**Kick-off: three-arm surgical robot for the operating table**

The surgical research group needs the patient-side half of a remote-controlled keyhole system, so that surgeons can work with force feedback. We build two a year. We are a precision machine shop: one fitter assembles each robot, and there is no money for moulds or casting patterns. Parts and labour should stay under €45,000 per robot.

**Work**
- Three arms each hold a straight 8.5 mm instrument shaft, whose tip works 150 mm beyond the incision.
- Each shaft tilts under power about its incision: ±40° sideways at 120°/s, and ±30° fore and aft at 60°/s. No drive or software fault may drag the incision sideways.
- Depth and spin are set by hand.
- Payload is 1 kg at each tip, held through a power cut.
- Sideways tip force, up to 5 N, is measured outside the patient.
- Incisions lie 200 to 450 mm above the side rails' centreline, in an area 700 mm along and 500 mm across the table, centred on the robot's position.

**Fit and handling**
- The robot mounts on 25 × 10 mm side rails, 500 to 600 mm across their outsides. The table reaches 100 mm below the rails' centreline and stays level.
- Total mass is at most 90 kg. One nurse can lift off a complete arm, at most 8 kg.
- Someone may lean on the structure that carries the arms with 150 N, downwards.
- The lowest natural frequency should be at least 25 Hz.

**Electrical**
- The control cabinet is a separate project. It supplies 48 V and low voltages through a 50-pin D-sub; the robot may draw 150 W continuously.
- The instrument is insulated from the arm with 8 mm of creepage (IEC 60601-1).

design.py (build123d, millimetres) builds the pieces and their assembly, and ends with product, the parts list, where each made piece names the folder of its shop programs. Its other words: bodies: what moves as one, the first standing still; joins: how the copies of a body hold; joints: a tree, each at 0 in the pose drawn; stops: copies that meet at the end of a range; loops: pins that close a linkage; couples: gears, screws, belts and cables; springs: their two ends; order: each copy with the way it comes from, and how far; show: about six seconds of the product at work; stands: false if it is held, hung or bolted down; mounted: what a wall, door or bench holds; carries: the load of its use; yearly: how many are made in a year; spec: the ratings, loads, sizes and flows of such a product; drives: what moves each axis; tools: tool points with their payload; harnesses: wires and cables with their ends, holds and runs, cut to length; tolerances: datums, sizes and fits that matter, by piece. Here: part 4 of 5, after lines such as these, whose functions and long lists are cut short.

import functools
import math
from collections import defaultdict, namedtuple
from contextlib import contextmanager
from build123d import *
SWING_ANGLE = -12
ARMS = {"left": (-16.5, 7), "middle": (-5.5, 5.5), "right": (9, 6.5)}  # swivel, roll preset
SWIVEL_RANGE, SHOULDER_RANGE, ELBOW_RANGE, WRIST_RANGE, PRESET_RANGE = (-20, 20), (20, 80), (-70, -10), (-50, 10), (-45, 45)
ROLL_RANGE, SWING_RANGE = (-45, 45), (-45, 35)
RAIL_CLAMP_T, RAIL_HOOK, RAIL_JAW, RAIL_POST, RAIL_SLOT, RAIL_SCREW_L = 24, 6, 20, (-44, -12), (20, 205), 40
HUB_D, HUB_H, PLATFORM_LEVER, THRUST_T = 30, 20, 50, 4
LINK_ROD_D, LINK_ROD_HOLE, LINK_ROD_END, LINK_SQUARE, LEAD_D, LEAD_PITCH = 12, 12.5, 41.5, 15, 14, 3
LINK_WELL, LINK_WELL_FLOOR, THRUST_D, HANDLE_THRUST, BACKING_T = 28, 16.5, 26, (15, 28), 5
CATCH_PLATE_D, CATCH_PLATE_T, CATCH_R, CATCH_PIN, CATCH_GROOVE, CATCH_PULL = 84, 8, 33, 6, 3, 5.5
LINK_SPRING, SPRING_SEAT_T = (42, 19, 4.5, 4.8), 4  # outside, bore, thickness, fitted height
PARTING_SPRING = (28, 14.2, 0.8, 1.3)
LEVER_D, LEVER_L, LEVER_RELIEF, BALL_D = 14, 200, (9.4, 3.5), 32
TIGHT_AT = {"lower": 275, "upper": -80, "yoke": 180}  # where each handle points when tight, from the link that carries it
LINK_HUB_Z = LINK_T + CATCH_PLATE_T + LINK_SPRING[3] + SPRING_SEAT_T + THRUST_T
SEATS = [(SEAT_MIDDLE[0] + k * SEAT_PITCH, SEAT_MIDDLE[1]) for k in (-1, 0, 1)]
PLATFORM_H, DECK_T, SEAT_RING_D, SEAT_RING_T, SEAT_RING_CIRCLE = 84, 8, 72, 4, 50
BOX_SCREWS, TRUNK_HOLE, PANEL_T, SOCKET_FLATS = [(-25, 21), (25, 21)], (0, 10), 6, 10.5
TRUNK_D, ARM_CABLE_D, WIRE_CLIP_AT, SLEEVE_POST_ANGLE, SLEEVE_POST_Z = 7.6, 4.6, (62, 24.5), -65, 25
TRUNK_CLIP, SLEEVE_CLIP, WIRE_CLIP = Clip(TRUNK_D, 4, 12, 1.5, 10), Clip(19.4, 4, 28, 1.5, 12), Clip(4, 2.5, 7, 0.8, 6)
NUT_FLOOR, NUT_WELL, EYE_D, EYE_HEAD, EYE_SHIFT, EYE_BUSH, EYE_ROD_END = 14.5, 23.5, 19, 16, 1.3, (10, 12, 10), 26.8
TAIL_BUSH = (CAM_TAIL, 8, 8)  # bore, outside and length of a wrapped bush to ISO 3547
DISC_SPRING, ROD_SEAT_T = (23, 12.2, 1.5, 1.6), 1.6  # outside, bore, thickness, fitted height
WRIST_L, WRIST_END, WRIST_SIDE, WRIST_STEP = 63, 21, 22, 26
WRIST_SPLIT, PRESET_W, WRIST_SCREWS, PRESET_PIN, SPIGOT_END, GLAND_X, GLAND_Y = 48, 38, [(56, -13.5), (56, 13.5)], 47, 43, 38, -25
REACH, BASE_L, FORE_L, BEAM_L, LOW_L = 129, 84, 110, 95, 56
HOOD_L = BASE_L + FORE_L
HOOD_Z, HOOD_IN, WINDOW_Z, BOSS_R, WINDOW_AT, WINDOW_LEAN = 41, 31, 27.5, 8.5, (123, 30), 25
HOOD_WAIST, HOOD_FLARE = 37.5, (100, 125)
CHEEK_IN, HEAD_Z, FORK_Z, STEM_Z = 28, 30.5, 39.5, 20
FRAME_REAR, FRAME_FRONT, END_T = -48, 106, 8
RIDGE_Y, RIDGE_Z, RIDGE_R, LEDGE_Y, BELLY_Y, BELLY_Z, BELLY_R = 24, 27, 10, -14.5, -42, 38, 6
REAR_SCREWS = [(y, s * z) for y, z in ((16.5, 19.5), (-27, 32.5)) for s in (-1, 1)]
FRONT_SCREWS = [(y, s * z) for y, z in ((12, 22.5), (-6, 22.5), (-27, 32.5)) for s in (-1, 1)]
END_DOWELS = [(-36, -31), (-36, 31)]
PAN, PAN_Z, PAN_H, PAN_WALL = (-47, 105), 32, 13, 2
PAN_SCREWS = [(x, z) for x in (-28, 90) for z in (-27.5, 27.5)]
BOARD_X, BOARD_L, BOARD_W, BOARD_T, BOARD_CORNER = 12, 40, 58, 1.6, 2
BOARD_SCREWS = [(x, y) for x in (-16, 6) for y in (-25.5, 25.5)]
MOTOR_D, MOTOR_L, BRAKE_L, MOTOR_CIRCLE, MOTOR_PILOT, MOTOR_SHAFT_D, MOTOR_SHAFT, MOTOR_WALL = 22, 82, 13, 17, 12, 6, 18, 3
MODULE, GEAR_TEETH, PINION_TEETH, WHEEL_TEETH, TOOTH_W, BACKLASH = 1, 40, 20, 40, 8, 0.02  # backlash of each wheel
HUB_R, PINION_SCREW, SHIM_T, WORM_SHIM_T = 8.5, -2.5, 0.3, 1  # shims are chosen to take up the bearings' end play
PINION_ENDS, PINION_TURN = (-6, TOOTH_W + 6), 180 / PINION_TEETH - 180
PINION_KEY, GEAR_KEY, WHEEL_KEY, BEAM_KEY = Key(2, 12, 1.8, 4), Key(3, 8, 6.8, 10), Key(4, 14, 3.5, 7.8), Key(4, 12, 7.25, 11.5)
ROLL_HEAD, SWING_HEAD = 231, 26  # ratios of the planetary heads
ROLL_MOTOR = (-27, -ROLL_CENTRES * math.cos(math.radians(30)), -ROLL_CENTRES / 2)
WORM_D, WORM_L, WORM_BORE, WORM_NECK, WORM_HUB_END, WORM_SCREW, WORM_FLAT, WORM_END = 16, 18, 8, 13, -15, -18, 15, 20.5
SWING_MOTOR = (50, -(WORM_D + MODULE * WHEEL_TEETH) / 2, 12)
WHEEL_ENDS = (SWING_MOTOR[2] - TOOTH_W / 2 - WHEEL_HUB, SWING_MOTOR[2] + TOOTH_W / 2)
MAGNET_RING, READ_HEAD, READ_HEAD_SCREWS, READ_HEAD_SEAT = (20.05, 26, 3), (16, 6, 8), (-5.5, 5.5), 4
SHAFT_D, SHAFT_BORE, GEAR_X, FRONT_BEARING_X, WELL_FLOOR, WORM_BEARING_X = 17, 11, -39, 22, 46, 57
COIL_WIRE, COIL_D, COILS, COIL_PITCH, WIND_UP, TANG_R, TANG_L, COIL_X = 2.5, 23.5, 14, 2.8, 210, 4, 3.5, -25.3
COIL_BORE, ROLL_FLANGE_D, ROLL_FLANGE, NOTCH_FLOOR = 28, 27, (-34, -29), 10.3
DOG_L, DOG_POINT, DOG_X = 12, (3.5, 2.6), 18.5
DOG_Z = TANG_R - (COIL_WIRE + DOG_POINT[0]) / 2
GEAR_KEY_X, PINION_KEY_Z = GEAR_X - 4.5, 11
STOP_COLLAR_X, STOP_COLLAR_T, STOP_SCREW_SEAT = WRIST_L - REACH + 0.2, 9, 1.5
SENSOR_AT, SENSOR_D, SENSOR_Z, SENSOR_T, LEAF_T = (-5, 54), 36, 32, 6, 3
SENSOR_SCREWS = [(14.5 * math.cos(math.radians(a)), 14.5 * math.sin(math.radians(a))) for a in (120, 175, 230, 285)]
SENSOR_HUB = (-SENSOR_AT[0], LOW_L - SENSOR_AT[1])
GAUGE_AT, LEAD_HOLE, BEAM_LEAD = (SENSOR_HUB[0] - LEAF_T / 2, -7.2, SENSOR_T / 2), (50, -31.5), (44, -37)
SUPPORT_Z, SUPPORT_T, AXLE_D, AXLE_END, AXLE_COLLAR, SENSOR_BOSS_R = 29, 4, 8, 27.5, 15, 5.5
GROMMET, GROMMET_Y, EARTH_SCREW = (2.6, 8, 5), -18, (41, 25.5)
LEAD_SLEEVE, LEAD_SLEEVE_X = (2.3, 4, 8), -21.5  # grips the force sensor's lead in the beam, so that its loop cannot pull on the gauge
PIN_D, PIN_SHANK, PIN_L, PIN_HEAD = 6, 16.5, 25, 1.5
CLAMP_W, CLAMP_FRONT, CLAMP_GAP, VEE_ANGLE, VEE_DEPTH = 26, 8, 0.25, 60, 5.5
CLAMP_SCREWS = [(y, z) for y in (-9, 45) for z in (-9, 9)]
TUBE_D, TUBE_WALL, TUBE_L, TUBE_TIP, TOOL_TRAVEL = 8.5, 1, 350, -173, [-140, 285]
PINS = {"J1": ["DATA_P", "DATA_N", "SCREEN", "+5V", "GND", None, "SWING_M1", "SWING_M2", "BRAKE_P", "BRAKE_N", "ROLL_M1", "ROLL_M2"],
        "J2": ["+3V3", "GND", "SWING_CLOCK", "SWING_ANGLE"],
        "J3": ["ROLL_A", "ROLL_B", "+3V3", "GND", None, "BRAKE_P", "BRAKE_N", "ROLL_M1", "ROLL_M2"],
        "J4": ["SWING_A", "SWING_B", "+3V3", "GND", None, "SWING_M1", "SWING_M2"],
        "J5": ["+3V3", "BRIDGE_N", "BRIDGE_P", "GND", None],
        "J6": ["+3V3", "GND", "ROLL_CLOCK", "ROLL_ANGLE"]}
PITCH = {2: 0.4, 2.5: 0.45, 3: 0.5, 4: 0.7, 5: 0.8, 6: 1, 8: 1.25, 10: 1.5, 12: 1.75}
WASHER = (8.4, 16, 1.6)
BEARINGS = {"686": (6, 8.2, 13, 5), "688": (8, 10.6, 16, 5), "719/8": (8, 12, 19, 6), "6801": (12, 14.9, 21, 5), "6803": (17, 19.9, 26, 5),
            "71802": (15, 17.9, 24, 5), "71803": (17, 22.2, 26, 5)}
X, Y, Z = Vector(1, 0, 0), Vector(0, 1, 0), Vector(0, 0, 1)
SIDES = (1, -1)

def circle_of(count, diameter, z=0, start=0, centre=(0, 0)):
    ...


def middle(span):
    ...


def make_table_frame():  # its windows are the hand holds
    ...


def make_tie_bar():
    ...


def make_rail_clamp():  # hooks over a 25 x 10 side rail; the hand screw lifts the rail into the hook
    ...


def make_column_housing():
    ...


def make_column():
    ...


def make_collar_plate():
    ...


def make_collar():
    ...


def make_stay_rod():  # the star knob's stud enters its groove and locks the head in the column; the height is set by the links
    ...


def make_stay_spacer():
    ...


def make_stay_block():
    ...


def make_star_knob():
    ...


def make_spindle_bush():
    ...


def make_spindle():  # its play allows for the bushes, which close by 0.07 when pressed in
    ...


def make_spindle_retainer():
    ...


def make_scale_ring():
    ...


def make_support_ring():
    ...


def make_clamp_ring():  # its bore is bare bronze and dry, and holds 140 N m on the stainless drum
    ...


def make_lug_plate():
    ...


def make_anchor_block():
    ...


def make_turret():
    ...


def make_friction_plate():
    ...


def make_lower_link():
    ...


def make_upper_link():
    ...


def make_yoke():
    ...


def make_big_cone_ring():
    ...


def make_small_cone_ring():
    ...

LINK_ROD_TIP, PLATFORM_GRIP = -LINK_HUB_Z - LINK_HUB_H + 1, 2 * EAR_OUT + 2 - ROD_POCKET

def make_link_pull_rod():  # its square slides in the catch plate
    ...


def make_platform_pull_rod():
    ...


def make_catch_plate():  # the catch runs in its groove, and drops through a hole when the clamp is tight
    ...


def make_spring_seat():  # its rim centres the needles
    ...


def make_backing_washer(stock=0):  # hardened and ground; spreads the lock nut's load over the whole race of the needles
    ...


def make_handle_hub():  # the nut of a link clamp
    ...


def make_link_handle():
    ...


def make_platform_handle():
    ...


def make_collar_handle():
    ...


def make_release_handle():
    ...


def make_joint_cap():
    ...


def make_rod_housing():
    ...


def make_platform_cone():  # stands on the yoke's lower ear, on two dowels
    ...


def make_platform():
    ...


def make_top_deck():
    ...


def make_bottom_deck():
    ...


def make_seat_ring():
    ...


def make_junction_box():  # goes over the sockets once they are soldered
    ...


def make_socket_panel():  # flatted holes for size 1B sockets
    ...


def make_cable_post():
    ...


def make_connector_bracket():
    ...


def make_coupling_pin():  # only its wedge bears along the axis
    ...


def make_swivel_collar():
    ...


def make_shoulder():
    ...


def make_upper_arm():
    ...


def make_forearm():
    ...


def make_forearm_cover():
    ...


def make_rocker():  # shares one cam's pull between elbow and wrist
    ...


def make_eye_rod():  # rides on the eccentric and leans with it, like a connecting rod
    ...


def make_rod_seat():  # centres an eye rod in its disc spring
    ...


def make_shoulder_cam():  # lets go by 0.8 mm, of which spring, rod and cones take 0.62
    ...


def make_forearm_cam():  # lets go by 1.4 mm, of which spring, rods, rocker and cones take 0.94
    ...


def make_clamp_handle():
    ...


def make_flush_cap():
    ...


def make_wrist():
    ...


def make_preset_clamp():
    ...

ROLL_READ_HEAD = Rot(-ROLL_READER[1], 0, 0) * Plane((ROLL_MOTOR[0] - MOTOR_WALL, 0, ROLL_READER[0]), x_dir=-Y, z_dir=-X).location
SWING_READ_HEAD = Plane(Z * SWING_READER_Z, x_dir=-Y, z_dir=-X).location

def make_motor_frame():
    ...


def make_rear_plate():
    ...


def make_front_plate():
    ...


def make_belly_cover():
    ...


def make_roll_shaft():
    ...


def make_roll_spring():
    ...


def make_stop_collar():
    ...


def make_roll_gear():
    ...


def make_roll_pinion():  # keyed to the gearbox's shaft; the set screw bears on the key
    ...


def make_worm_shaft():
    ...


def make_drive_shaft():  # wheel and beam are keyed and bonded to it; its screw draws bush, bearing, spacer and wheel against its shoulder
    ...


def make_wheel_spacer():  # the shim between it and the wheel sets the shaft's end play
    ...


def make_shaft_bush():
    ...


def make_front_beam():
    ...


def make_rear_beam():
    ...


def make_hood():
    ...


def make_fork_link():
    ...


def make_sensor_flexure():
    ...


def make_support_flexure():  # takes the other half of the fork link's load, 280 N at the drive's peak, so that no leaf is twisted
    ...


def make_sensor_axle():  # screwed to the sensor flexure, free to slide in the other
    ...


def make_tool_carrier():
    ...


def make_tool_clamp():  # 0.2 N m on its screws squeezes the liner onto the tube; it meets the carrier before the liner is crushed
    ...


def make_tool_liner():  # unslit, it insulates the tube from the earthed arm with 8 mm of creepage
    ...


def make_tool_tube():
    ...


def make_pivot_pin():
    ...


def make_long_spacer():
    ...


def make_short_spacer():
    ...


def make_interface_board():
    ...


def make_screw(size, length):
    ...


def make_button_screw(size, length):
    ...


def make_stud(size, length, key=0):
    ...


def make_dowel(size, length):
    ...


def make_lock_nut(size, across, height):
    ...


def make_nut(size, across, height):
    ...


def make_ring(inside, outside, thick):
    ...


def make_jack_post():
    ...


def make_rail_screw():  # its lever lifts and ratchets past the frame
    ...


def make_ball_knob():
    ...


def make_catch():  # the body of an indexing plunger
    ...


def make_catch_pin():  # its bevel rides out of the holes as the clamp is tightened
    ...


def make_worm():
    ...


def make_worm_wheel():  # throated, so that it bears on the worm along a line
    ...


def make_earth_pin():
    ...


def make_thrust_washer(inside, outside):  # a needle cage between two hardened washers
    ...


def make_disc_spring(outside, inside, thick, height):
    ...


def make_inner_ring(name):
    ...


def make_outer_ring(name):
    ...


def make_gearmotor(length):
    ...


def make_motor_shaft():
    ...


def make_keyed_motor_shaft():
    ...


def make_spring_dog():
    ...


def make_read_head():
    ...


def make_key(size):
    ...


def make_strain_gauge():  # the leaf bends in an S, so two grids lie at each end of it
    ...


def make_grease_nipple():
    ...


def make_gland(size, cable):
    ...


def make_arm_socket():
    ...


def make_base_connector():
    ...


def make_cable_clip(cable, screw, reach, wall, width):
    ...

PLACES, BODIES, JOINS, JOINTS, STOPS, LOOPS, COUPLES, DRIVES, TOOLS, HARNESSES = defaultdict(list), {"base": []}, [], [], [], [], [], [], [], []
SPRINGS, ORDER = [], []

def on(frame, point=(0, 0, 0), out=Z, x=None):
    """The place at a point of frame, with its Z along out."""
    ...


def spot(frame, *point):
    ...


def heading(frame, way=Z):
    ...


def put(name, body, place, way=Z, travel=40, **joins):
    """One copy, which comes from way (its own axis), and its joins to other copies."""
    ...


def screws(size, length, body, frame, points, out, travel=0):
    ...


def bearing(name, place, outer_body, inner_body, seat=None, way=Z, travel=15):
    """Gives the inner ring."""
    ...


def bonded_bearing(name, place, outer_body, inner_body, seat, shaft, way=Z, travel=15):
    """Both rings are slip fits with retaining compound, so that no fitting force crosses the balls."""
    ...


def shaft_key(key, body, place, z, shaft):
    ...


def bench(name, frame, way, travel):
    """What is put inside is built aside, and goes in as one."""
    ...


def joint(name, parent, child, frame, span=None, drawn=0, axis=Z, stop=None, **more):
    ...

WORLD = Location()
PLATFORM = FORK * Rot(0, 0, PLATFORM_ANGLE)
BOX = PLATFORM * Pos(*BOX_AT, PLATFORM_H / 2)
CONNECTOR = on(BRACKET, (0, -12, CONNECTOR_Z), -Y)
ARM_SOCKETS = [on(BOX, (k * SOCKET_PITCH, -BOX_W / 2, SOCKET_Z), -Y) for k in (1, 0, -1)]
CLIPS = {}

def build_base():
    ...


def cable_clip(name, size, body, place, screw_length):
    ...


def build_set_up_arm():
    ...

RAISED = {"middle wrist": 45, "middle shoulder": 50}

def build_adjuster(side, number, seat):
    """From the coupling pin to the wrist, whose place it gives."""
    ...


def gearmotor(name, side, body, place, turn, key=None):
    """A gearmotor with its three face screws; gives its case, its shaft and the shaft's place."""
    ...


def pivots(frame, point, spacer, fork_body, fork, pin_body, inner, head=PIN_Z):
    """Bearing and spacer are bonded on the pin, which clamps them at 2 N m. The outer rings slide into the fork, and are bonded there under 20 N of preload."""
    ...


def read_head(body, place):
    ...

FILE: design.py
def build_manipulator(side, at_frame):
    """at_frame: the rear pivot's place, with X along the roll axis."""
    shaft, frame, front, rear, hood, low, carrier, tool = (f"{side} {part}" for part in ("roll shaft", "motor frame", "front beam", "rear beam", "hood", "fork link", "carrier", "tool"))
    at_shaft, lean = on(at_frame, out=X), Rot(0, 0, -SWING_ANGLE)
    at_rear, at_front = at_frame * lean, at_frame * Pos(BASE_L, 0, 0) * lean
    at_hood, at_low = at_rear * Pos(0, BEAM_L, 0) * lean.inverse(), at_front * Pos(0, LOW_L, 0) * lean.inverse()
    at_carrier = at_low * Pos(FORE_L, 0, 0) * lean
    joint(f"{side} roll", shaft, frame, at_shaft, ROLL_RANGE, after=RAISED)
    joint(f"{side} swing", frame, front, at_front, SWING_RANGE, SWING_ANGLE, -Z)

    block = put("Motor frame", frame, at_frame)
    roll_motor, roll_rotor, place = gearmotor("Roll", side, frame, on(at_frame, ROLL_MOTOR, -X), PINION_TURN, PINION_KEY)
    at_pinion = place * Pos(0, 0, ROLL_MOTOR[0] - GEAR_X)
    pinion = put("Roll pinion", roll_rotor, at_pinion)
    put("Set screw M4x5", roll_rotor, on(at_pinion, (PINION_KEY.floor + PINION_KEY.width + 5, 0, PINION_SCREW), X), Z, 20, glue=pinion)

    swing_motor, swing_rotor, place = gearmotor("Swing", side, frame, on(at_frame, SWING_MOTOR, X), 180)
    at_worm = place * Pos(0, 0, BASE_L - SWING_MOTOR[0])
    rear_ring = bearing("Worm rear bearing", at_worm * Pos(0, 0, WORM_BEARING_X - BASE_L), frame, swing_rotor, block, Z, 60)
    with bench(f"{side} worm set", at_frame, X, 60):  # it runs in PAG worm gear grease
        worm_shaft = put("Worm shaft", swing_rotor, at_worm, glue=rear_ring)
        put("Worm shim", swing_rotor, at_worm * Pos(0, 0, WORM_BEARING_X - BASE_L + 5), -Z, glue=worm_shaft)
        worm = put("Worm", swing_rotor, at_worm, glue=worm_shaft)
        put("Set screw M3x3", swing_rotor, on(at_worm, (WORM_NECK / 2, 0, WORM_FLAT), X), glue=worm)
        put("Worm front shim", swing_rotor, at_worm * Pos(0, 0, WORM_END), glue=worm)
        with bench(f"{side} worm wheel", at_frame, Y, 10):
            at_wheel = at_front * Pos(0, 0, SWING_MOTOR[2])
            wheel = put("Worm wheel", front, at_wheel)
            put("Magnet ring", front, at_front * Pos(0, 0, WHEEL_ENDS[0]), -Z, glue=wheel)
            put("Shaft shim", front, at_front * Pos(0, 0, WHEEL_ENDS[0] - SHIM_T), -Z, glue=wheel)
    put("Set screw M4x6", swing_rotor, on(at_worm, (HUB_R, 0, WORM_SCREW), X), Z, 20, glue=worm_shaft)
    put("Wheel spacer", front, at_front, -Z)
    drive_rings = [bearing(name, on(at_front, Z * s * (RIDGE_Z - 5), Z * s), frame, front, block) for name, s in zip(("Wheel bearing", "Drive shaft bearing"), SIDES)]

    roll_reader = read_head(frame, at_frame * ROLL_READ_HEAD)
    at_coil = at_shaft * Pos(0, 0, COIL_X)
    with bench(shaft, at_frame, -X, 90):  # one ring of each roll bearing is pressed on the bench; the other slides home, and is bonded once the shim is found
        spigot = put("Roll shaft", shaft, at_shaft)
        put("Magnet ring", shaft, at_shaft * Pos(0, 0, ROLL_FLANGE[0] - MAGNET_RING[2]), -Z, 60, glue=spigot)
        put("Roll shim", shaft, at_shaft * Pos(0, 0, GEAR_X), -Z, 60)
        shaft_key(GEAR_KEY, shaft, at_shaft, GEAR_KEY_X, spigot)
        gear = put("Roll gear", shaft, at_shaft * Pos(0, 0, GEAR_X), -Z, 60)
        spring = put("Roll spring", shaft, at_coil, Z, 70)
        JOINS.append([bearing("Roll bearing", at_shaft * Pos(0, 0, FRONT_BEARING_X), frame, shaft), spigot, "press"])
    JOINS.append([BODIES[frame][-1], block, "glue"])
    put("Spring dog", frame, on(at_frame, (DOG_X, NOTCH_FLOOR + DOG_L, DOG_Z), Y), glue=block)
    SPRINGS.append({"copy": spring, "from": [shaft, spot(at_coil, COIL_D / 2, -TANG_R, -TANG_R - TANG_L)],
                    "to": [frame, spot(at_coil, COIL_D / 2, TANG_R, COILS * COIL_PITCH + TANG_R + TANG_L)]})
    for x, out in ((FRAME_REAR + 6, -X), (FRAME_FRONT - 6, X)):
        for y, z in END_DOWELS:
            put("Dowel 3x10", frame, on(at_frame, (x, y, z), out), press=block)
    with bench(f"{side} rear plate", at_frame, -X, 50):
        plate = put("Rear plate", frame, at_frame * Pos(FRAME_REAR, 0, 0))
        JOINS.append([bearing("Roll bearing", at_shaft * Pos(0, 0, FRAME_REAR - 5), frame, shaft, plate), spigot, "glue"])
        JOINS.append([bearing("Stub bearing", at_pinion * Pos(0, 0, TOOTH_W + 1), frame, roll_rotor, plate, -Z), pinion, "glue"])
    screws(3, 10, frame, at_frame, [(FRAME_REAR - 4, y, z) for y, z in REAR_SCREWS], -X)
    place = at_shaft * Pos(0, 0, STOP_COLLAR_X)
    collar = put("Stop collar", shaft, place, -Z)  # once the motor has wound the spring up
    put("Set screw M4x6", shaft, on(place, (SHAFT_D / 2 - STOP_SCREW_SEAT + 6, 0, STOP_COLLAR_T / 2), X), glue=collar)

    beam = put("Front beam", front, at_front, Y, 60)
    at_drive = at_front * Rot(0, 0, 90)
    with bench(f"{side} drive shaft", at_drive, Z, 90):
        drive = put("Drive shaft", front, at_drive)
        shaft_key(WHEEL_KEY, front, at_drive, middle(WHEEL_ENDS), drive)
        shaft_key(BEAM_KEY, front, at_drive, middle((CHEEK_IN, HOOD_Z)), drive)
    JOINS.extend([hub, drive, "glue"] for hub in (*drive_rings, wheel, beam))
    put("Shaft bush", front, on(at_front, out=-Z))
    put("Shaft screw", front, on(at_front, Z * -HOOD_Z, -Z), glue=drive)
    with bench(f"{side} front plate", at_frame, X, 20):
        plate = put("Front plate", frame, at_frame * Pos(FRAME_FRONT, 0, 0))
        JOINS.append([bearing("Worm front bearing", at_worm * Pos(0, 0, WORM_END + WORM_SHIM_T), frame, swing_rotor, plate, -Z), worm_shaft, "glue"])
        swing_reader = read_head(frame, at_frame * Pos(FRAME_FRONT, 0, 0) * SWING_READ_HEAD)
    screws(3, 10, frame, at_frame, [(FRAME_FRONT + 4, y, z) for y, z in FRONT_SCREWS], X)

    with bench(low, at_low, X, 60):
        fork = put("Fork link", low, at_low)
        axle = put("Sensor axle", front, at_low, Z, 60)
        for s in SIDES:
            bonded_bearing("Axle bearing", on(at_low, Z * s * AXLE_COLLAR, Z * s), low, front, fork, axle)
    at_sensor = at_front * Pos(*SENSOR_AT, SENSOR_Z)
    with bench(f"{side} force sensor", at_sensor, Z, 30):
        flexure = put("Sensor flexure", front, at_sensor)
        gauge = put("Strain gauge", front, on(at_sensor, GAUGE_AT, -X), Z, 2, glue=flexure)
    screws(2.5, 10, front, at_sensor, [(x, y, SENSOR_T) for x, y in SENSOR_SCREWS], Z)
    put("Axle screw", front, at_sensor * Pos(*SENSOR_HUB, SENSOR_T), glue=axle)
    put("Support flexure", front, at_front * Pos(*SENSOR_AT, -SUPPORT_Z - SUPPORT_T), -Z, glue=beam)
    sleeve = put("Lead sleeve", front, on(at_front, (LEAD_SLEEVE_X, *BEAM_LEAD), -X), Z, 12, press=beam)
    rear_beam = put("Rear beam", rear, at_rear, Y, 60)
    pivots(at_rear, (0, 0), "Long spacer", rear, rear_beam, frame, block)
    cover = put("Hood", hood, at_hood, Y)
    pivots(at_hood, (0, 0), "Short spacer", hood, cover, rear, rear_beam, HOOD_WAIST)
    pivots(at_hood, (BASE_L, 0), "Short spacer", hood, cover, front, beam, HOOD_WAIST)
    holder = put("Tool carrier", carrier, at_carrier, X)
    pivots(at_hood, (HOOD_L, 0), "Long spacer", hood, cover, carrier, holder)
    pivots(at_low, (FORE_L, 0), "Long spacer", low, fork, carrier, holder)
    at_tip = on(at_carrier, Y * (TUBE_TIP - LOW_L), Y)
    with bench(tool, at_carrier, X, 40):
        liner = put("Tool liner", carrier, on(at_carrier, out=Y))
        tube = put("Tool tube", tool, at_tip, Z, 300)
    put("Tool clamp", carrier, at_carrier, X, clamp=liner)
    screws(4, 16, carrier, at_carrier, [(CLAMP_FRONT, y, z) for y, z in CLAMP_SCREWS], X)

    at_belly = on(at_frame, Y * BELLY_Y, -Y)
    board = put("Interface board", frame, at_belly * Pos(BOARD_X, 0, 0))
    screws(2.5, 6, frame, at_belly, [(BOARD_X + x, y, BOARD_T) for x, y in BOARD_SCREWS], Z)
    clip = cable_clip("Wire clip", WIRE_CLIP, frame, on(at_belly, (*WIRE_CLIP_AT, 0), Z, -Y), 6)
    grommet = put("Grommet", frame, on(at_frame, (LEAD_HOLE[0], GROMMET_Y - GROMMET[2], LEAD_HOLE[1]), Y), Z, 12, press=block)
    earth, = screws(2.5, 5, frame, at_belly, [(*EARTH_SCREW, 0.6)], Z)
    wire_manipulator(side, at_frame, at_front, board, roll_motor[0], swing_motor[0], roll_reader, swing_reader, gauge, sleeve, grommet)

    joint(rear, frame, rear, at_rear)
    joint(hood, front, hood, at_hood * Pos(BASE_L, 0, 0))
    joint(low, front, low, at_low)
    joint(carrier, hood, carrier, at_hood * Pos(HOOD_L, 0, 0))
    LOOPS.extend({"between": pair, "at": spot(where), "axis": heading(where)} for pair, where in (([hood, rear], at_hood), ([low, carrier], at_carrier)))
    JOINTS.append({"name": tool, "type": "turn-slide", "on": carrier, "moves": tool, "at": spot(at_carrier), "axis": heading(at_tip), "range": {"slide": TOOL_TRAVEL, "turn": [-180, 180]}, "comes_out": True, "holds_by": [liner, tube]})
    COUPLES.append({"follows": roll_rotor, "drive": f"{side} roll", "ratio": -GEAR_TEETH / PINION_TEETH, "between": [pinion, gear]})
    COUPLES.append({"follows": swing_rotor, "drive": f"{side} swing", "ratio": WHEEL_TEETH, "between": [worm, wheel]})
    DRIVES.append({"joint": f"{side} roll", "by": roll_motor, "rated": 4.5, "peak": 7, "speed": 120, "brake": True})
    DRIVES.append({"joint": f"{side} swing", "by": swing_motor, "rated": 6, "peak": 10, "speed": 60, "brake": False})
    TOOLS.append({"on": tube, "at": spot(at_tip), "payload_kg": 1})
    return spigot, at_frame, at_belly, board, clip, earth


def build_arm(side, number):
    seat = PLATFORM * Pos(*SEATS[number - 1], PLATFORM_H / 2) * Rot(0, 0, -90)
    wrist, frame = f"{side} wrist", f"{side} motor frame"
    with bench(f"{side} arm", WORLD, Z, 100):
        at_wrist = build_adjuster(side, number, seat)
        preset = len(JOINTS)
        with bench(f"{side} manipulator", at_wrist, X, 30):
            spigot, at_frame, at_belly, board, clip, earth = build_manipulator(side, at_wrist * Pos(REACH, 0, 0) * Rot(ARMS[side][1], 0, 0))
        pin = put("Dowel 3x20", wrist, at_wrist * Pos(PRESET_PIN, SHAFT_D / 2, WRIST_SIDE - 30), press=f"Wrist-{number}")
        clamp = put("Preset clamp", wrist, at_wrist, -Y)
        screws(4, 25, wrist, at_wrist, [(x, 5 - WRIST_END, z) for x, z in WRIST_SCREWS], -Y)
        wire_arm(side, number, at_frame, at_wrist, board, clip, earth, clamp)
        put("Belly cover", frame, at_belly)
        screws(3, 10, frame, at_belly, [(x, y, PAN_H - 8.5) for x, y in PAN_SCREWS], Z)
    joint(f"{side} preset", wrist, f"{side} roll shaft", on(at_wrist, X * WRIST_L, X), PRESET_RANGE, ARMS[side][1], stop=[spigot, pin], holds_by=[clamp, spigot], after=RAISED)
    JOINTS.insert(preset, JOINTS.pop())


# ================================================================ Wiring
# The cabinet stands apart; its cable is screwed to the base connector.
#   48 V, 6 A from an isolated medical supply, cut by the two-channel stop button: six current amplifiers, 1 A peak each
#     -> trunk -> arm harness -> J1 -> J3 roll motor (0.4 A), J4 swing motor (0.5 A)
#   24 V, 0.3 A, cut with the 48 V: trunk -> arm harness -> J1 -> J3 roll brake (0.1 A), which springs shut; the swing's worm locks itself
#   5 V, 1 A, live at a stop: trunk -> arm harness -> J1 -> 3.3 V for motor encoders (J3, J4), joint encoders (J2, J6) and gauge bridge (J5)
#   The board reads all five sensors at 1 kHz and answers the cabinet over one screened RS-485 pair. The cabinet closes the position loop
#     on the absolute joint encoders, which see the gears' play, and stops when they disagree with the motor encoders.
# An earth wire runs from each motor frame to the cabinet's earth bar, and the earth stud bonds the base to the theatre's equipotential bar.
COLOURS = ["white", "brown", "green", "red", "black", "grey", "pink", "blue", "violet", "orange", "yellow", "brown"]
DATA_CORES = {"DATA_P": "white", "DATA_N": "blue", "SCREEN": "drain"}
ARM_WIRES = [(pin, net) for pin, net in enumerate(PINS["J1"], 1) if net and net not in DATA_CORES]
ARM_PINS = EARTH_CONTACT = 14
SENSOR_WIRE = "AWG30 PTFE flex"  # fine-stranded, as the force sensor's lead bends with every swing


def wire(net, pin, start, end, prefix="", size=None):
    amps = 0.5 if net[-2] == "M" else 0.15 if net in ("+5V", "GND", "BRAKE_P", "BRAKE_N") else 0.02
    size = size or f"AWG{28 if amps > 0.1 else 30} PTFE"
    return [prefix + net, start, end, f"{size} {COLOURS[pin - 1]}", amps]


def earth_wire(start, end, prefix=""):
    return [prefix + "PE", start, end, "AWG22 PTFE green-yellow", 0]


def data_pair(start, end, first=0, prefix=""):
    return {"kind": "2x0.08 screened twisted pair, PTFE robot cable", "d": 2, "from": start, "to": end,
            "cores": [[prefix + net, str(pin), str(first + pin), colour, 0.02] for pin, (net, colour) in enumerate(DATA_CORES.items(), 1)]}


def wire_manipulator(side, at_frame, at_front, board, roll_motor, swing_motor, roll_reader, swing_reader, gauge, sleeve, grommet):
    def lead(name, unit, place, ref, run, holds=None, threaded=False, size=None):
        ends = {"unit": {"on": unit, "by": "lead", "at": spot(place), "out": heading(place), "row": heading(place, X), "pitch": 0.85},
                "board": {"board": board, "ref": ref, "fitted_in_place": threaded}}
        used = [(pin, net) for pin, net in enumerate(PINS[ref], 1) if net]
        HARNESSES.append({"name": f"{side} {name}", "after": grommet, "ends": ends, "holds": holds or {}, "runs": [{"via": ["unit", *run, "board"], **({"cover": "white braid"} if threaded else {})}],
                          "wires": [wire(net, pin, f"unit.{k}", f"board.{pin}", size=size) for k, (pin, net) in enumerate(used, 1)]})

    def inside(*points):
        return [spot(at_frame, *p) for p in points]

    (roll_x, roll_y, roll_z), (swing_x, swing_y, swing_z), tail = ROLL_MOTOR, SWING_MOTOR, MOTOR_L - 4.5
    lead("roll motor lead", roll_motor, on(at_frame, (roll_x + tail + BRAKE_L, roll_y - 10.5, roll_z), -Y, Z), "J3", [38])
    lead("swing motor lead", swing_motor, on(at_frame, (swing_x - tail, swing_y - 10.5, swing_z), -Y, -Z), "J4", [27])
    lead("roll encoder lead", *roll_reader, "J6", [70, *inside((-35.5, -16, 11), (-36, -36, 13), (-30, -49, 17))])
    lead("swing encoder lead", *swing_reader, "J2", [105, *inside((99, -30, 1), (92, -50, 1), (60, -50, 3))])
    (lead_y, lead_z), (hole_x, hole_z) = BEAM_LEAD, LEAD_HOLE
    across = [spot(at_front, *p) for p in ((-9, 48, 26), (-15, 47, 0), (-10, 49, -28), (-14, 46, lead_z))]
    relief = {"by": sleeve, "at": spot(at_front, LEAD_SLEEVE_X - LEAD_SLEEVE[2] / 2, lead_y, lead_z), "along": heading(at_front, -X)}
    seal = {"by": grommet, "at": spot(at_frame, hole_x, GROMMET_Y - GROMMET[2] / 2, hole_z), "along": heading(at_frame, -Y)}
    lead("sensor lead", gauge, on(at_front, Vector(*SENSOR_AT, SENSOR_Z) + GAUGE_AT - X * 0.3, -X, Z), "J5",
         [92, *across, "relief", 93, *inside((32, 22, -34.5), (hole_x - 2, LEDGE_Y + 4, hole_z)), "seal", 38, *inside((hole_x, -31, hole_z + 3), (48, -43, -24))],
         {"relief": relief, "seal": seal}, threaded=True, size=SENSOR_WIRE)


def over_deck(x, y, z):
    return spot(PLATFORM, x, y, z + PLATFORM_H / 2)


# From each wrist to the junction box; the right arm's wires pass under the other two adjusters in a sleeve
ARM_LOOPS = {"left": [("gland", 255, [(21, -178, 0), (24, -155, -38), (-2, -152, -62), (-26, -172, -38), (-17, -182, 0)], "box", "braid")],
             "middle": [("gland", 370, [(105, -170, 10), (70, -150, -25), (10, -150, -50), (-40, -175, -35), (-34, -185, 3)], "box", "braid")],
             "right": [("gland", 255, [(240, -180, -18), (272, -155, -52), (296, -142, -18)], "sleeve", "braid"),
                       ("sleeve", 262, [(200, -172, 26), (150, -172, 45), (90, -165, 44)], "sleeve end", "conduit 14"),
                       ("sleeve end", 95, [(-20, -174, 22), (-42, -190, 14), (-50, -175, 15)], "box", "braid")]}
CLIPS["sleeve end"] = {"at": over_deck(4, -164, 27), "along": heading(PLATFORM, (-1, -0.15, -0.2))}


def wire_arm(side, number, at_frame, at_wrist, board, clip, earth, after):
    """From the board up the wire well, through the roll shaft and the wrist to the junction box."""
    socket = ARM_SOCKETS[number - 1]
    inside = [spot(at_frame, *p) for p in ((76, -45, 8), (78, -34, -10), (72, -13, -12), (56, -2, -7), (30, 0, 0), (-30, 0, 0), (SPIGOT_END - REACH + 4, 0, 0))] + [spot(at_wrist, GLAND_X, -10, 0)]
    gland = {"by": f"Arm gland-{number}", "at": spot(at_wrist, GLAND_X, GLAND_Y - 4, 0), "along": heading(at_wrist, -Y)}
    HARNESSES.append({
        "name": f"{side} arm", "after": after,
        "ends": {"J1": {"board": board, "ref": "J1"},
                 "earth": {"on": earth, "by": "ring M2.5", "at": spot(at_frame, EARTH_SCREW[0], BELLY_Y, EARTH_SCREW[1]), "out": heading(at_frame, (0.9, 0, -0.4)), "row": heading(at_frame, -Y)},
                 "box": {"on": f"Arm socket-{number}", "by": f"push-pull {ARM_PINS}", "at": spot(socket, 0, 0, 1.5), "out": heading(socket), "fitted_in_place": True, "keyed": f"key angle {30 * number}"}},
        "holds": {"clip": clip, "gland": gland, **{end: CLIPS[end] for *_, end, _ in ARM_LOOPS[side] if end in CLIPS}},
        "runs": [["J1", 27, "clip"], ["earth", 13, "clip"], ["clip", 268, *inside, "gland"],
                 *({"via": [start, length, *(over_deck(*p) for p in way), end], "cover": cover} for start, length, way, end, cover in ARM_LOOPS[side])],
        "wires": [wire(net, pin, f"J1.{pin}", f"box.{pin}") for pin, net in ARM_WIRES] + [earth_wire("earth.1", f"box.{EARTH_CONTACT}")],
        "cables": [data_pair("J1", "box")]})


def wire_trunk():
    """From the sockets' solder cups down the back of the set-up arm, with a loop at each joint."""
    cups = circle_of(4, 3.2, -14) + circle_of(ARM_PINS - 4, 7.6, -14)
    ends = {side: {"on": f"Arm socket-{number}", "by": "solder", "at": spot(place, 0, 0, -14), "out": heading(place, -Z), "pins": {str(k): spot(place, *cup) for k, cup in enumerate(cups, 1)}}
            for number, (side, place) in enumerate(zip(ARMS, ARM_SOCKETS), 1)}
    ends["base"] = {"on": "Base connector-1", "by": "D-sub 50", "at": spot(CONNECTOR, 0, 0, 7), "out": heading(CONNECTOR), "row": heading(CONNECTOR, X)}
    arms = [(side, ARM_PINS * n, side.upper() + "_") for n, side in enumerate(ARMS)]
    loops = [["gland", 330, [185, -60, 680], [205, 0, 635], [205, 70, 660], "yoke"], ["yoke", 190, [95, 72, 640], "link"], ["link", 330, [-15, 70, 635], [40, 72, 615], [95, 75, 580], "turret"],
             ["turret", 465, [35, 95, 440], [40, 195, 340], [0, 150, 250], "frame"], ["frame", 45, "base"]]
    HARNESSES.append({
        "name": "trunk", "after": "@socket panel", "ends": ends,
        "holds": {"gland": {"by": "Trunk gland-1", "at": spot(BOX, *TRUNK_HOLE, -DECK_T - 4), "along": heading(BOX, -Z)}, **{loop[0]: CLIPS[loop[0]] for loop in loops[1:]}},
        "runs": [[side, 76, "gland"] for side in ARMS] + [{"via": loop, "cover": "braid"} for loop in loops],
        "wires": [wire(net, pin, f"{side}.{pin}", f"base.{first + pin}", prefix) for side, first, prefix in arms for pin, net in ARM_WIRES]
        + [earth_wire(f"{side}.{EARTH_CONTACT}", f"base.{first + EARTH_CONTACT}", prefix) for side, first, prefix in arms],
        "cables": [data_pair(side, "base", first, prefix) for side, first, prefix in arms]})


build_base()
build_set_up_arm()
for arm_number, arm_side in enumerate(ARMS, 1):
    build_arm(arm_side, arm_number)
wire_trunk()


def copies(name, part):
    return [place * part for place in PLACES[name]]


if __name__ == "__main__":
    assembly = Compound(children=[
        *copies("Table frame", make_table_frame()),  # Table frame
        *copies("Tie bar", make_tie_bar()),  # Tie bar
        *copies("Rail clamp", make_rail_clamp()),  # Rail clamp
        *copies("Column housing", make_column_housing()),  # Column housing
        *copies("Column", make_column()),  # Column
        *copies("Stay block", make_stay_block()),  # Stay block
        *copies("Collar", make_collar()),  # Collar
        *copies("Spindle bush", make_spindle_bush()),  # Spindle bush
        *copies("Collar plate", make_collar_plate()),  # Collar plate
        *copies("Stay rod", make_stay_rod()),  # Stay rod
        *copies("Stay spacer", make_stay_spacer()),  # Stay spacer
        *copies("Anchor block", make_anchor_block()),  # Anchor block
        *copies("Turret", make_turret()),  # Turret
        *copies("Spindle", make_spindle()),  # Spindle
        *copies("Clamp ring", make_clamp_ring()),  # Clamp ring
        *copies("Support ring", make_support_ring()),  # Support ring
        *copies("Scale ring", make_scale_ring()),  # Scale ring
        *copies("Spindle retainer", make_spindle_retainer()),  # Spindle retainer
        *copies("Star knob", make_star_knob()),  # Star knob
        *copies("Collar handle", make_collar_handle()),  # Collar handle
        *copies("Lug plate", make_lug_plate()),  # Lug plate
        *copies("Connector bracket", make_connector_bracket()),  # Connector bracket
        *copies("Big cone ring", make_big_cone_ring()),  # Big cone ring
        *copies("Lower link", make_lower_link()),  # Lower link
        *copies("Upper link", make_upper_link()),  # Upper link
        *copies("Friction plate", make_friction_plate()),  # Friction plate
        *copies("Link pull rod", make_link_pull_rod()),  # Link pull rod
        *copies("Link handle", make_link_handle()),  # Link handle
        *copies("Handle hub", make_handle_hub()),  # Handle hub
        *copies("Catch plate", make_catch_plate()),  # Catch plate
        *copies("Spring seat", make_spring_seat()),  # Spring seat
        *copies("Backing washer", make_backing_washer()),  # Backing washer
        *copies("Joint cap", make_joint_cap()),  # Joint cap
        *copies("Yoke", make_yoke()),  # Yoke
        *copies("Platform cone", make_platform_cone()),  # Platform cone
        *copies("Platform", make_platform()),  # Platform
        *copies("Top deck", make_top_deck()),  # Top deck
        *copies("Bottom deck", make_bottom_deck()),  # Bottom deck
        *copies("Seat ring", make_seat_ring()),  # Seat ring
        *copies("Release handle", make_release_handle()),  # Release handle
        *copies("Rod housing", make_rod_housing()),  # Rod housing
        *copies("Platform pull rod", make_platform_pull_rod()),  # Platform pull rod
        *copies("Platform handle", make_platform_handle()),  # Platform handle
        *copies("Junction box", make_junction_box()),  # Junction box
        *copies("Socket panel", make_socket_panel()),  # Socket panel
        *copies("Cable post", make_cable_post()),  # Cable post
        *copies("Coupling pin", make_coupling_pin()),  # Coupling pin
        *copies("Swivel collar", make_swivel_collar()),  # Swivel collar
        *copies("Shoulder", make_shoulder()),  # Shoulder
        *copies("Small cone ring", make_small_cone_ring()),  # Small cone ring
        *copies("Upper arm", make_upper_arm()),  # Upper arm
        *copies("Eye rod", make_eye_rod()),  # Eye rod
        *copies("Rod seat", make_rod_seat()),  # Rod seat
        *copies("Shoulder cam", make_shoulder_cam()),  # Shoulder cam
        *copies("Forearm cam", make_forearm_cam()),  # Forearm cam
        *copies("Clamp handle", make_clamp_handle()),  # Clamp handle
        *copies("Flush cap", make_flush_cap()),  # Flush cap
        *copies("Forearm", make_forearm()),  # Forearm
        *copies("Rocker", make_rocker()),  # Rocker
        *copies("Forearm cover", make_forearm_cover()),  # Forearm cover
        *copies("Wrist", make_wrist()),  # Wrist
        *copies("Preset clamp", make_preset_clamp()),  # Preset clamp
        *copies("Motor frame", make_motor_frame()),  # Motor frame
        *copies("Roll pinion", make_roll_pinion()),  # Roll pinion
        *copies("Worm shaft", make_worm_shaft()),  # Worm shaft
        *copies("Roll shaft", make_roll_shaft()),  # Roll shaft
        *copies("Roll gear", make_roll_gear()),  # Roll gear
        *copies("Roll spring", make_roll_spring()),  # Roll spring
        *copies("Rear plate", make_rear_plate()),  # Rear plate
        *copies("Front plate", make_front_plate()),  # Front plate
        *copies("Stop collar", make_stop_collar()),  # Stop collar
        *copies("Front beam", make_front_beam()),  # Front beam
        *copies("Drive shaft", make_drive_shaft()),  # Drive shaft
        *copies("Wheel spacer", make_wheel_spacer()),  # Wheel spacer
        *copies("Shaft bush", make_shaft_bush()),  # Shaft bush
        *copies("Sensor flexure", make_sensor_flexure()),  # Sensor flexure
        *copies("Support flexure", make_support_flexure()),  # Support flexure
        *copies("Sensor axle", make_sensor_axle()),  # Sensor axle
        *copies("Fork link", make_fork_link()),  # Fork link
        *copies("Pivot pin", make_pivot_pin()),  # Pivot pin
        *copies("Long spacer", make_long_spacer()),  # Long spacer
        *copies("Short spacer", make_short_spacer()),  # Short spacer
        *copies("Rear beam", make_rear_beam()),  # Rear beam
        *copies("Hood", make_hood()),  # Hood
        *copies("Tool carrier", make_tool_carrier()),  # Tool carrier
        *copies("Tool tube", make_tool_tube()),  # Tool tube
        *copies("Tool clamp", make_tool_clamp()),  # Tool clamp
        *copies("Tool liner", make_tool_liner()),  # Tool liner
        *copies("Interface board", make_interface_board()),  # Interface board
        *copies("Belly cover", make_belly_cover()),  # Belly cover
        *copies("Screw M2x6", make_screw(2, 6)),  # Screw M2x6
        *copies("Screw M2x8", make_screw(2, 8)),  # Screw M2x8
        *copies("Screw M2.5x5", make_screw(2.5, 5)),  # Screw M2.5x5
        *copies("Screw M2.5x6", make_screw(2.5, 6)),  # Screw M2.5x6
        *copies("Screw M2.5x8", make_screw(2.5, 8)),  # Screw M2.5x8
        *copies("Screw M2.5x10", make_screw(2.5, 10)),  # Screw M2.5x10
        *copies("Screw M3x5", make_screw(3, 5)),  # Screw M3x5
        *copies("Screw M3x8", make_screw(3, 8)),  # Screw M3x8
        *copies("Screw M3x10", make_screw(3, 10)),  # Screw M3x10
        *copies("Screw M3x16", make_screw(3, 16)),  # Screw M3x16
        *copies("Screw M4x10", make_screw(4, 10)),  # Screw M4x10
        *copies("Screw M4x12", make_screw(4, 12)),  # Screw M4x12
        *copies("Screw M4x16", make_screw(4, 16)),  # Screw M4x16
        *copies("Screw M4x25", make_screw(4, 25)),  # Screw M4x25
        *copies("Screw M5x12", make_screw(5, 12)),  # Screw M5x12
        *copies("Screw M5x16", make_screw(5, 16)),  # Screw M5x16
        *copies("Screw M5x30", make_screw(5, 30)),  # Screw M5x30
        *copies("Screw M6x16", make_screw(6, 16)),  # Screw M6x16
        *copies("Screw M6x20", make_screw(6, 20)),  # Screw M6x20
        *copies("Screw M6x30", make_screw(6, 30)),  # Screw M6x30
        *copies("Screw M8x35", make_screw(8, 35)),  # Screw M8x35
        *copies("Screw M8x45", make_screw(8, 45)),  # Screw M8x45
        *copies("Screw M10x40", make_screw(10, 40)),  # Screw M10x40
        *copies("Dowel 3x10", make_dowel(3, 10)),  # Dowel 3x10
        *copies("Dowel 3x16", make_dowel(3, 16)),  # Dowel 3x16
        *copies("Dowel 3x20", make_dowel(3, 20)),  # Dowel 3x20
        *copies("Dowel 6x12", make_dowel(6, 12)),  # Dowel 6x12
        *copies("Dowel 6x16", make_dowel(6, 16)),  # Dowel 6x16
        *copies("Dowel 6x18", make_dowel(6, 18)),  # Dowel 6x18
        *copies("Dowel 8x18", make_dowel(8, 18)),  # Dowel 8x18
        *copies("Dowel 8x26", make_dowel(8, 26)),  # Dowel 8x26
        *copies("Dowel 10x28", make_dowel(10, 28)),  # Dowel 10x28
        *copies("Dowel 12x26", make_dowel(12, 26)),  # Dowel 12x26
        *copies("Stud M6x55", make_stud(6, 55)),  # Stud M6x55
        *copies("Stud M8x30", make_stud(8, 30)),  # Stud M8x30
        *copies("Stud M8x50", make_stud(8, 50)),  # Stud M8x50
        *copies("Rail screw", make_rail_screw()),  # Rail screw
        *copies("Set screw M6x16", make_stud(6, 16, 3)),  # Set screw M6x16
        *copies("Set screw M6x30", make_stud(6, 30, 3)),  # Set screw M6x30
        *copies("Set screw M6x40", make_stud(6, 40, 3)),  # Set screw M6x40
        *copies("Thin nut M6", make_nut(6, 10, 3)),  # Thin nut M6
        *copies("Worm shim", make_ring(15.1, 21, WORM_SHIM_T)),  # Worm shim
        *copies("Worm front shim", make_ring(8.1, 14, WORM_SHIM_T)),  # Worm front shim
        *copies("Roll shim", make_ring(17.1, 24, SHIM_T)),  # Roll shim
        *copies("Shaft shim", make_ring(12.1, 18, SHIM_T)),  # Shaft shim
        *copies("Washer M8", make_ring(*WASHER)),  # Washer M8
        *copies("Earth pin", make_earth_pin()),  # Earth pin
        *copies("Set screw M3x3", make_stud(3, 3, 1.5)),  # Set screw M3x3
        *copies("Set screw M4x5", make_stud(4, 5, 2)),  # Set screw M4x5
        *copies("Set screw M4x6", make_stud(4, 6, 2)),  # Set screw M4x6
        *copies("Spring dog", make_spring_dog()),  # Spring dog
        *copies("Rest screw", make_button_screw(4, 6)),  # Rest screw
        *copies("Axle screw", make_button_screw(4, 16)),  # Axle screw
        *copies("Shaft screw", make_button_screw(5, 12)),  # Shaft screw
        *copies("Lock nut M8", make_lock_nut(8, 13, 6.8)),  # Lock nut M8
        *copies("Lock nut M12", make_lock_nut(12, 18, 10.8)),  # Lock nut M12
        *copies("Thrust washer", make_thrust_washer(LINK_ROD_D, THRUST_D)),  # Thrust washer
        *copies("Handle thrust washer", make_thrust_washer(*HANDLE_THRUST)),  # Handle thrust washer
        *copies("Disc spring", make_disc_spring(*DISC_SPRING)),  # Disc spring
        *copies("Link disc spring", make_disc_spring(*LINK_SPRING)),  # Link disc spring
        *copies("Parting spring", make_disc_spring(*PARTING_SPRING)),  # Parting spring
        *copies("Catch", make_catch()),  # Catch
        *copies("Catch pin", make_catch_pin()),  # Catch pin
        *copies("Ball knob", make_ball_knob()),  # Ball knob

        *copies("Eye bush", make_ring(*EYE_BUSH)),  # Eye bush
        *copies("Tail bush", make_ring(*TAIL_BUSH)),  # Tail bush
        *copies("Worm", make_worm()),  # Worm
        *copies("Worm wheel", make_worm_wheel()),  # Worm wheel
        *copies("Key 2x2x12", make_key(PINION_KEY)),  # Key 2x2x12
        *copies("Key 3x3x8", make_key(GEAR_KEY)),  # Key 3x3x8
        *copies("Key 4x4x12", make_key(BEAM_KEY)),  # Key 4x4x12
        *copies("Key 4x4x14", make_key(WHEEL_KEY)),  # Key 4x4x14
        *copies("Grease nipple", make_grease_nipple()),  # Grease nipple
        *copies("Pivot bearing outer ring", make_outer_ring("686")),  # Pivot bearing outer ring
        *copies("Pivot bearing inner ring", make_inner_ring("686")),  # Pivot bearing inner ring
        *copies("Stub bearing outer ring", make_outer_ring("6801")),  # Stub bearing outer ring
        *copies("Stub bearing inner ring", make_inner_ring("6801")),  # Stub bearing inner ring
        *copies("Wheel bearing outer ring", make_outer_ring("6803")),  # Wheel bearing outer ring
        *copies("Wheel bearing inner ring", make_inner_ring("6803")),  # Wheel bearing inner ring
        *copies("Axle bearing outer ring", make_outer_ring("688")),  # Axle bearing outer ring
        *copies("Axle bearing inner ring", make_inner_ring("688")),  # Axle bearing inner ring
        *copies("Drive shaft bearing outer ring", make_outer_ring("6801")),  # Drive shaft bearing outer ring
        *copies("Drive shaft bearing inner ring", make_inner_ring("6801")),  # Drive shaft bearing inner ring
        *copies("Worm rear bearing outer ring", make_outer_ring("71802")),  # Worm rear bearing outer ring
        *copies("Worm rear bearing inner ring", make_inner_ring("71802")),  # Worm rear bearing inner ring
        *copies("Worm front bearing outer ring", make_outer_ring("719/8")),  # Worm front bearing outer ring
        *copies("Worm front bearing inner ring", make_inner_ring("719/8")),  # Worm front bearing inner ring
        *copies("Roll bearing outer ring", make_outer_ring("71803")),  # Roll bearing outer ring
        *copies("Roll bearing inner ring", make_inner_ring("71803")),  # Roll bearing inner ring
        *copies("Roll gearmotor", make_gearmotor(MOTOR_L + BRAKE_L)),  # Roll gearmotor
        *copies("Roll gearmotor shaft", make_keyed_motor_shaft()),  # Roll gearmotor shaft
        *copies("Swing gearmotor", make_gearmotor(MOTOR_L)),  # Swing gearmotor
        *copies("Swing gearmotor shaft", make_motor_shaft()),  # Swing gearmotor shaft
        *copies("Read head", make_read_head()),  # Read head
        *copies("Magnet ring", make_ring(*MAGNET_RING)),  # Magnet ring
        *copies("Strain gauge", make_strain_gauge()),  # Strain gauge
        *copies("Grommet", make_ring(*GROMMET)),  # Grommet
        *copies("Lead sleeve", make_ring(*LEAD_SLEEVE)),  # Lead sleeve
        *copies("Arm gland", make_gland(12, ARM_CABLE_D)),  # Arm gland
        *copies("Trunk gland", make_gland(16, TRUNK_D)),  # Trunk gland
        *copies("Arm socket", make_arm_socket()),  # Arm socket
        *copies("Socket nut", make_nut(12, 14, 2.5)),  # Socket nut
        *copies("Base connector", make_base_connector()),  # Base connector
        *copies("Jack post", make_jack_post()),  # Jack post
        *copies("Jack nut", make_nut(3, 5, 7)),  # Jack nut
        *copies("Sleeve clip", make_cable_clip(*SLEEVE_CLIP)),  # Sleeve clip
        *copies("Wire clip", make_cable_clip(*WIRE_CLIP)),  # Wire clip
        *copies("Cable clip", make_cable_clip(*TRUNK_CLIP)),  # Cable clip
    ])

ALUMINIUM, DURAL, STAINLESS, ALLOY, BRONZE = "aluminium 6061-T6", "aluminium 7075-T6", "stainless steel 303", "alloy steel 42CrMo4", "phosphor bronze"
SATIN, HARD, BRIGHT, STEEL = "#c4c0a8 anodised aluminium", "#7d6c52 anodised aluminium", "aluminium", "stainless steel"


def thread(male, d, start, end, pitch=None, at=(0, 0)):
    return {"male": male, "d": d, "pitch": pitch or PITCH[d], "from": [*at, start], "to": [*at, end]}


# Outside threads: diameter, from the tip to the shoulder, and the pitch if it is not the coarse one
MALE_THREADS = {"Link pull rod": (LEAD_D, LINK_ROD_TIP, 5 - LINK_HUB_Z, LEAD_PITCH), "Platform pull rod": (12, -PLATFORM_GRIP - 24, -PLATFORM_GRIP), "Link handle": (12, -13, -2.7),
                "Cable post": (6, -10, -1.5), "Eye rod": (8, -EYE_ROD_END, -NUT_FLOOR), "Pivot pin": (5, -PIN_L, -PIN_SHANK - 1.2)}
FAR_THREADS = {"Link pull rod": (LINK_ROD_D, LINK_ROD_END, LINK_WELL_FLOOR + THRUST_T), "Link handle": (8, LEVER_L + 14, LEVER_L + 1.9)}


def made(name, material, finish):
    folder = name.lower().replace(" ", "_")
    threads = [thread(True, *table[name]) for table in (MALE_THREADS, FAR_THREADS) if name in table]
    if __name__ == "__main__":
        threads += [{"male": False, "d": h.d, "pitch": h.pitch, "from": tuple(h.at), "to": tuple(h.at + h.way * h.depth)} for h in globals()["make_" + folder]().holes if h.kind == "tap"]
    return {name: {"folder": folder, "material": material, "finish": finish, "threads": threads}}


ROLL_GEARMOTOR = f"gearmotor 22 mm: brushed DC servomotor 48 V 15 mNm, planetary gearbox {ROLL_HEAD}:1 with 20 arcmin backlash and keyed shaft, spring-applied brake 24 V 0.02 N m, encoder 512 lines"
SWING_GEARMOTOR = f"gearmotor 22 mm: brushed DC servomotor 48 V 30 mNm, planetary gearbox {SWING_HEAD}:1, encoder 512 lines"
MOTOR_THREADS = [thread(False, 2.5, 0, -6, at=(p.X, p.Y)) for p in circle_of(3, MOTOR_CIRCLE)]
WORM_SET = f"worm gear set, module {MODULE}, {WHEEL_TEETH}:1, 11 N m: hardened and ground duplex worm, throated bronze wheel with keyway, finish bored"
CATCH = "indexing plunger M12x1.5, bevelled pin 6 that cannot turn, stroke 9, spring loaded"


def angular_contact(name, grams):
    hole, _, outside, width = BEARINGS[name]
    return {"bought": f"angular contact ball bearing {name}, {hole}x{outside}x{width}", "material": "bearing steel 100Cr6", "finish": "steel", "grams": grams}


def fits(*features, dowels=()):
    """Features (point on the axis, diameter, ISO size), and the holes of 6 mm dowels."""
    return {"general": "ISO 2768-mK", "features": [{"at": list(at), "d": d, "size": size} for at, d, size in features]
            + [{"at": list(point), "d": 6, "size": "H7", "position": 0.02} for point in dowels]}


def catches(pulled):
    return {"move": {f"{name} catch": CATCH_PULL * pulled for name in TIGHT_AT}, "seconds": 0.2}


def clamps(opened):
    return {"move": {j["name"]: j["range"][1] * opened for j in JOINTS if j["name"].endswith("clamp")}, "seconds": 0.4}


PARKED = {"turret": 30, "lower link": -18, "upper link": 33, "yoke": -15, "platform": 15, "left swivel": -3, "middle swivel": 3, "right swivel": 8,
          **{f"{side} {name}": value for side in ARMS for name, value in (("shoulder", 15), ("elbow", -7), ("wrist", 12), ("preset", -6), ("tool.slide", 90))}}


def set_up(parked):
    return {"move": {name: value * parked for name, value in PARKED.items()}, "seconds": 1.4}


def surgery(rolls, swings, seconds):
    driven = {f"{side} {axis}": value for axis, values in (("roll", rolls), ("swing", swings)) for side, value in zip(ARMS, values)}
    return {"move": dict.fromkeys(PARKED, 0) | driven, "seconds": seconds}


product = {
    "name": "Three-arm surgical robot, table mounted",
    "yearly": 2,
    "pieces": {
        **made("Table frame", "mild steel S235", "light grey paint"),
        **made("Tie bar", ALUMINIUM, SATIN),
        **made("Rail clamp", DURAL, SATIN),
        **made("Column housing", ALUMINIUM, SATIN),
        **made("Column", STAINLESS, STEEL),
        **made("Stay block", ALUMINIUM, SATIN),
        **made("Collar", ALUMINIUM, SATIN),
        **made("Spindle bush", BRONZE, "bronze"),
        **made("Collar plate", ALUMINIUM, SATIN),
        **made("Stay rod", ALUMINIUM, SATIN),
        **made("Stay spacer", "brass C360", "brass"),
        **made("Anchor block", ALUMINIUM, "#55523f paint"),
        **made("Turret", ALUMINIUM, SATIN),
        **made("Spindle", STAINLESS, STEEL),
        **made("Clamp ring", BRONZE, "nickel"),
        **made("Support ring", STAINLESS, STEEL),
        **made("Scale ring", ALUMINIUM, SATIN),
        **made("Spindle retainer", STAINLESS, STEEL),
        **made("Star knob", ALUMINIUM, SATIN),
        **made("Collar handle", STAINLESS, STEEL),
        **made("Lug plate", ALUMINIUM, HARD),
        **made("Connector bracket", ALUMINIUM, SATIN),
        **made("Big cone ring", STAINLESS, STEEL),
        **made("Lower link", ALUMINIUM, SATIN),
        **made("Upper link", ALUMINIUM, SATIN),
        **made("Friction plate", ALUMINIUM, HARD),
        **made("Link pull rod", ALLOY, "blackened steel"),
        **made("Link handle", ALLOY, "nickel steel"),
        **made("Handle hub", BRONZE, "bronze"),
        **made("Catch plate", STAINLESS, STEEL),
        **made("Spring seat", ALLOY, "blackened steel"),
        **made("Backing washer", ALLOY, "blackened steel"),
        **made("Joint cap", ALUMINIUM, SATIN),
        **made("Yoke", ALUMINIUM, SATIN),
        **made("Platform cone", STAINLESS, STEEL),
        **made("Platform", ALUMINIUM, SATIN),
        **made("Top deck", ALUMINIUM, HARD),
        **made("Bottom deck", ALUMINIUM, HARD),
        **made("Seat ring", ALUMINIUM, SATIN),
        **made("Release handle", STAINLESS, STEEL),
        **made("Rod housing", BRONZE, "bronze"),
        **made("Platform pull rod", ALLOY, "blackened steel"),
        **made("Platform handle", DURAL, SATIN),
        **made("Junction box", ALUMINIUM, SATIN),
        **made("Socket panel", ALUMINIUM, SATIN),
        **made("Cable post", ALUMINIUM, SATIN),
        **made("Coupling pin", STAINLESS, STEEL),
        **made("Swivel collar", DURAL, SATIN),
        **made("Shoulder", ALUMINIUM, SATIN),
        **made("Small cone ring", STAINLESS, STEEL),
        **made("Upper arm", ALUMINIUM, SATIN),
        **made("Eye rod", ALLOY, "blackened steel"),
        **made("Rod seat", ALLOY, "blackened steel"),
        **made("Shoulder cam", ALLOY, "blackened steel"),
        **made("Forearm cam", ALLOY, "blackened steel"),
        **made("Clamp handle", ALUMINIUM, SATIN),
        **made("Flush cap", ALUMINIUM, SATIN),
        **made("Forearm", ALUMINIUM, SATIN),
        **made("Rocker", ALLOY, "blackened steel"),
        **made("Forearm cover", ALUMINIUM, SATIN),
        **made("Wrist", ALUMINIUM, SATIN),
        **made("Preset clamp", ALUMINIUM, SATIN),
        **made("Motor frame", ALUMINIUM, BRIGHT),
        **made("Roll pinion", ALLOY, "steel"),
        **made("Worm shaft", STAINLESS, STEEL),
        **made("Roll shaft", STAINLESS, STEEL),
        **made("Roll gear", ALLOY, "steel"),
        **made("Roll spring", "spring steel", "steel"),
        **made("Rear plate", ALUMINIUM, BRIGHT),
        **made("Front plate", ALUMINIUM, BRIGHT),
        **made("Stop collar", STAINLESS, STEEL),
        **made("Front beam", ALUMINIUM, BRIGHT),
        **made("Drive shaft", STAINLESS, STEEL),
        **made("Wheel spacer", STAINLESS, STEEL),
        **made("Shaft bush", STAINLESS, STEEL),
        **made("Sensor flexure", DURAL, BRIGHT),
        **made("Support flexure", DURAL, BRIGHT),
        **made("Sensor axle", STAINLESS, STEEL),
        **made("Fork link", ALUMINIUM, BRIGHT),
        **made("Pivot pin", STAINLESS, STEEL),
        **made("Long spacer", STAINLESS, STEEL),
        **made("Short spacer", STAINLESS, STEEL),
        **made("Rear beam", ALUMINIUM, BRIGHT),
        **made("Hood", ALUMINIUM, BRIGHT),
        **made("Tool carrier", ALUMINIUM, BRIGHT),
        **made("Tool tube", "stainless steel 316", STEEL),
        **made("Tool clamp", DURAL, BRIGHT),
        **made("Tool liner", "acetal (POM)", "dark grey plastic"),
        **made("Interface board", "FR4", "green plastic"),
        **made("Belly cover", ALUMINIUM, BRIGHT),
        # Screws on the moving links go in with medium thread lock, which is not listed as a join
        "Screw M2x6": {"bought": "ISO4762 M2x6", "finish": STEEL},
        "Screw M2x8": {"bought": "ISO4762 M2x8", "finish": STEEL},
        "Screw M2.5x5": {"bought": "ISO4762 M2.5x5", "finish": STEEL},
        "Screw M2.5x6": {"bought": "ISO4762 M2.5x6", "finish": STEEL},
        "Screw M2.5x8": {"bought": "ISO4762 M2.5x8", "finish": STEEL},
        "Screw M2.5x10": {"bought": "ISO4762 M2.5x10", "finish": STEEL},
        "Screw M3x5": {"bought": "ISO4762 M3x5", "finish": STEEL},
        "Screw M3x8": {"bought": "ISO4762 M3x8", "finish": STEEL},
        "Screw M3x10": {"bought": "ISO4762 M3x10", "finish": STEEL},
        "Screw M3x16": {"bought": "ISO4762 M3x16", "finish": STEEL},
        "Screw M4x10": {"bought": "ISO4762 M4x10", "finish": STEEL},
        "Screw M4x12": {"bought": "ISO4762 M4x12", "finish": STEEL},
        "Screw M4x16": {"bought": "ISO4762 M4x16", "finish": "blackened steel"},
        "Screw M4x25": {"bought": "ISO4762 M4x25", "finish": STEEL},
        "Screw M5x12": {"bought": "ISO4762 M5x12", "finish": STEEL},
        "Screw M5x16": {"bought": "ISO4762 M5x16", "finish": STEEL},
        "Screw M5x30": {"bought": "ISO4762 M5x30", "finish": STEEL},
        "Screw M6x16": {"bought": "ISO4762 M6x16", "finish": STEEL},
        "Screw M6x20": {"bought": "ISO4762 M6x20", "finish": STEEL},
        "Screw M6x30": {"bought": "ISO4762 M6x30", "finish": STEEL},
        "Screw M8x35": {"bought": "ISO4762 M8x35", "finish": "blackened steel"},
        "Screw M8x45": {"bought": "ISO4762 M8x45", "finish": "blackened steel"},
        "Screw M10x40": {"bought": "ISO4762 M10x40", "finish": STEEL},
        "Dowel 3x10": {"bought": "ISO2338 3x10"},
        "Dowel 3x16": {"bought": "ISO2338 3x16"},
        "Dowel 3x20": {"bought": "ISO2338 3x20"},
        "Dowel 6x12": {"bought": "ISO2338 6x12"},
        "Dowel 6x16": {"bought": "ISO2338 6x16"},
        "Dowel 6x18": {"bought": "ISO2338 6x18"},
        "Dowel 8x18": {"bought": "ISO2338 8x18"},
        "Dowel 8x26": {"bought": "ISO2338 8x26"},
        "Dowel 10x28": {"bought": "ISO2338 10x28"},
        "Dowel 12x26": {"bought": "ISO2338 12x26"},
        "Stud M6x55": {"bought": "ROD M6x55"},
        "Stud M8x30": {"bought": "ROD M8x30"},
        "Stud M8x50": {"bought": "ROD M8x50"},
        "Rail screw": {"bought": "adjustable clamping lever, 78 long, with stainless screw M10x40", "finish": "black paint", "grams": 118, "threads": [thread(True, 10, 0, -RAIL_SCREW_L)]},
        "Set screw M6x16": {"bought": "ISO4026 M6x16"},
        "Set screw M6x30": {"bought": "ISO4026 M6x30"},
        "Set screw M6x40": {"bought": "ISO4026 M6x40"},
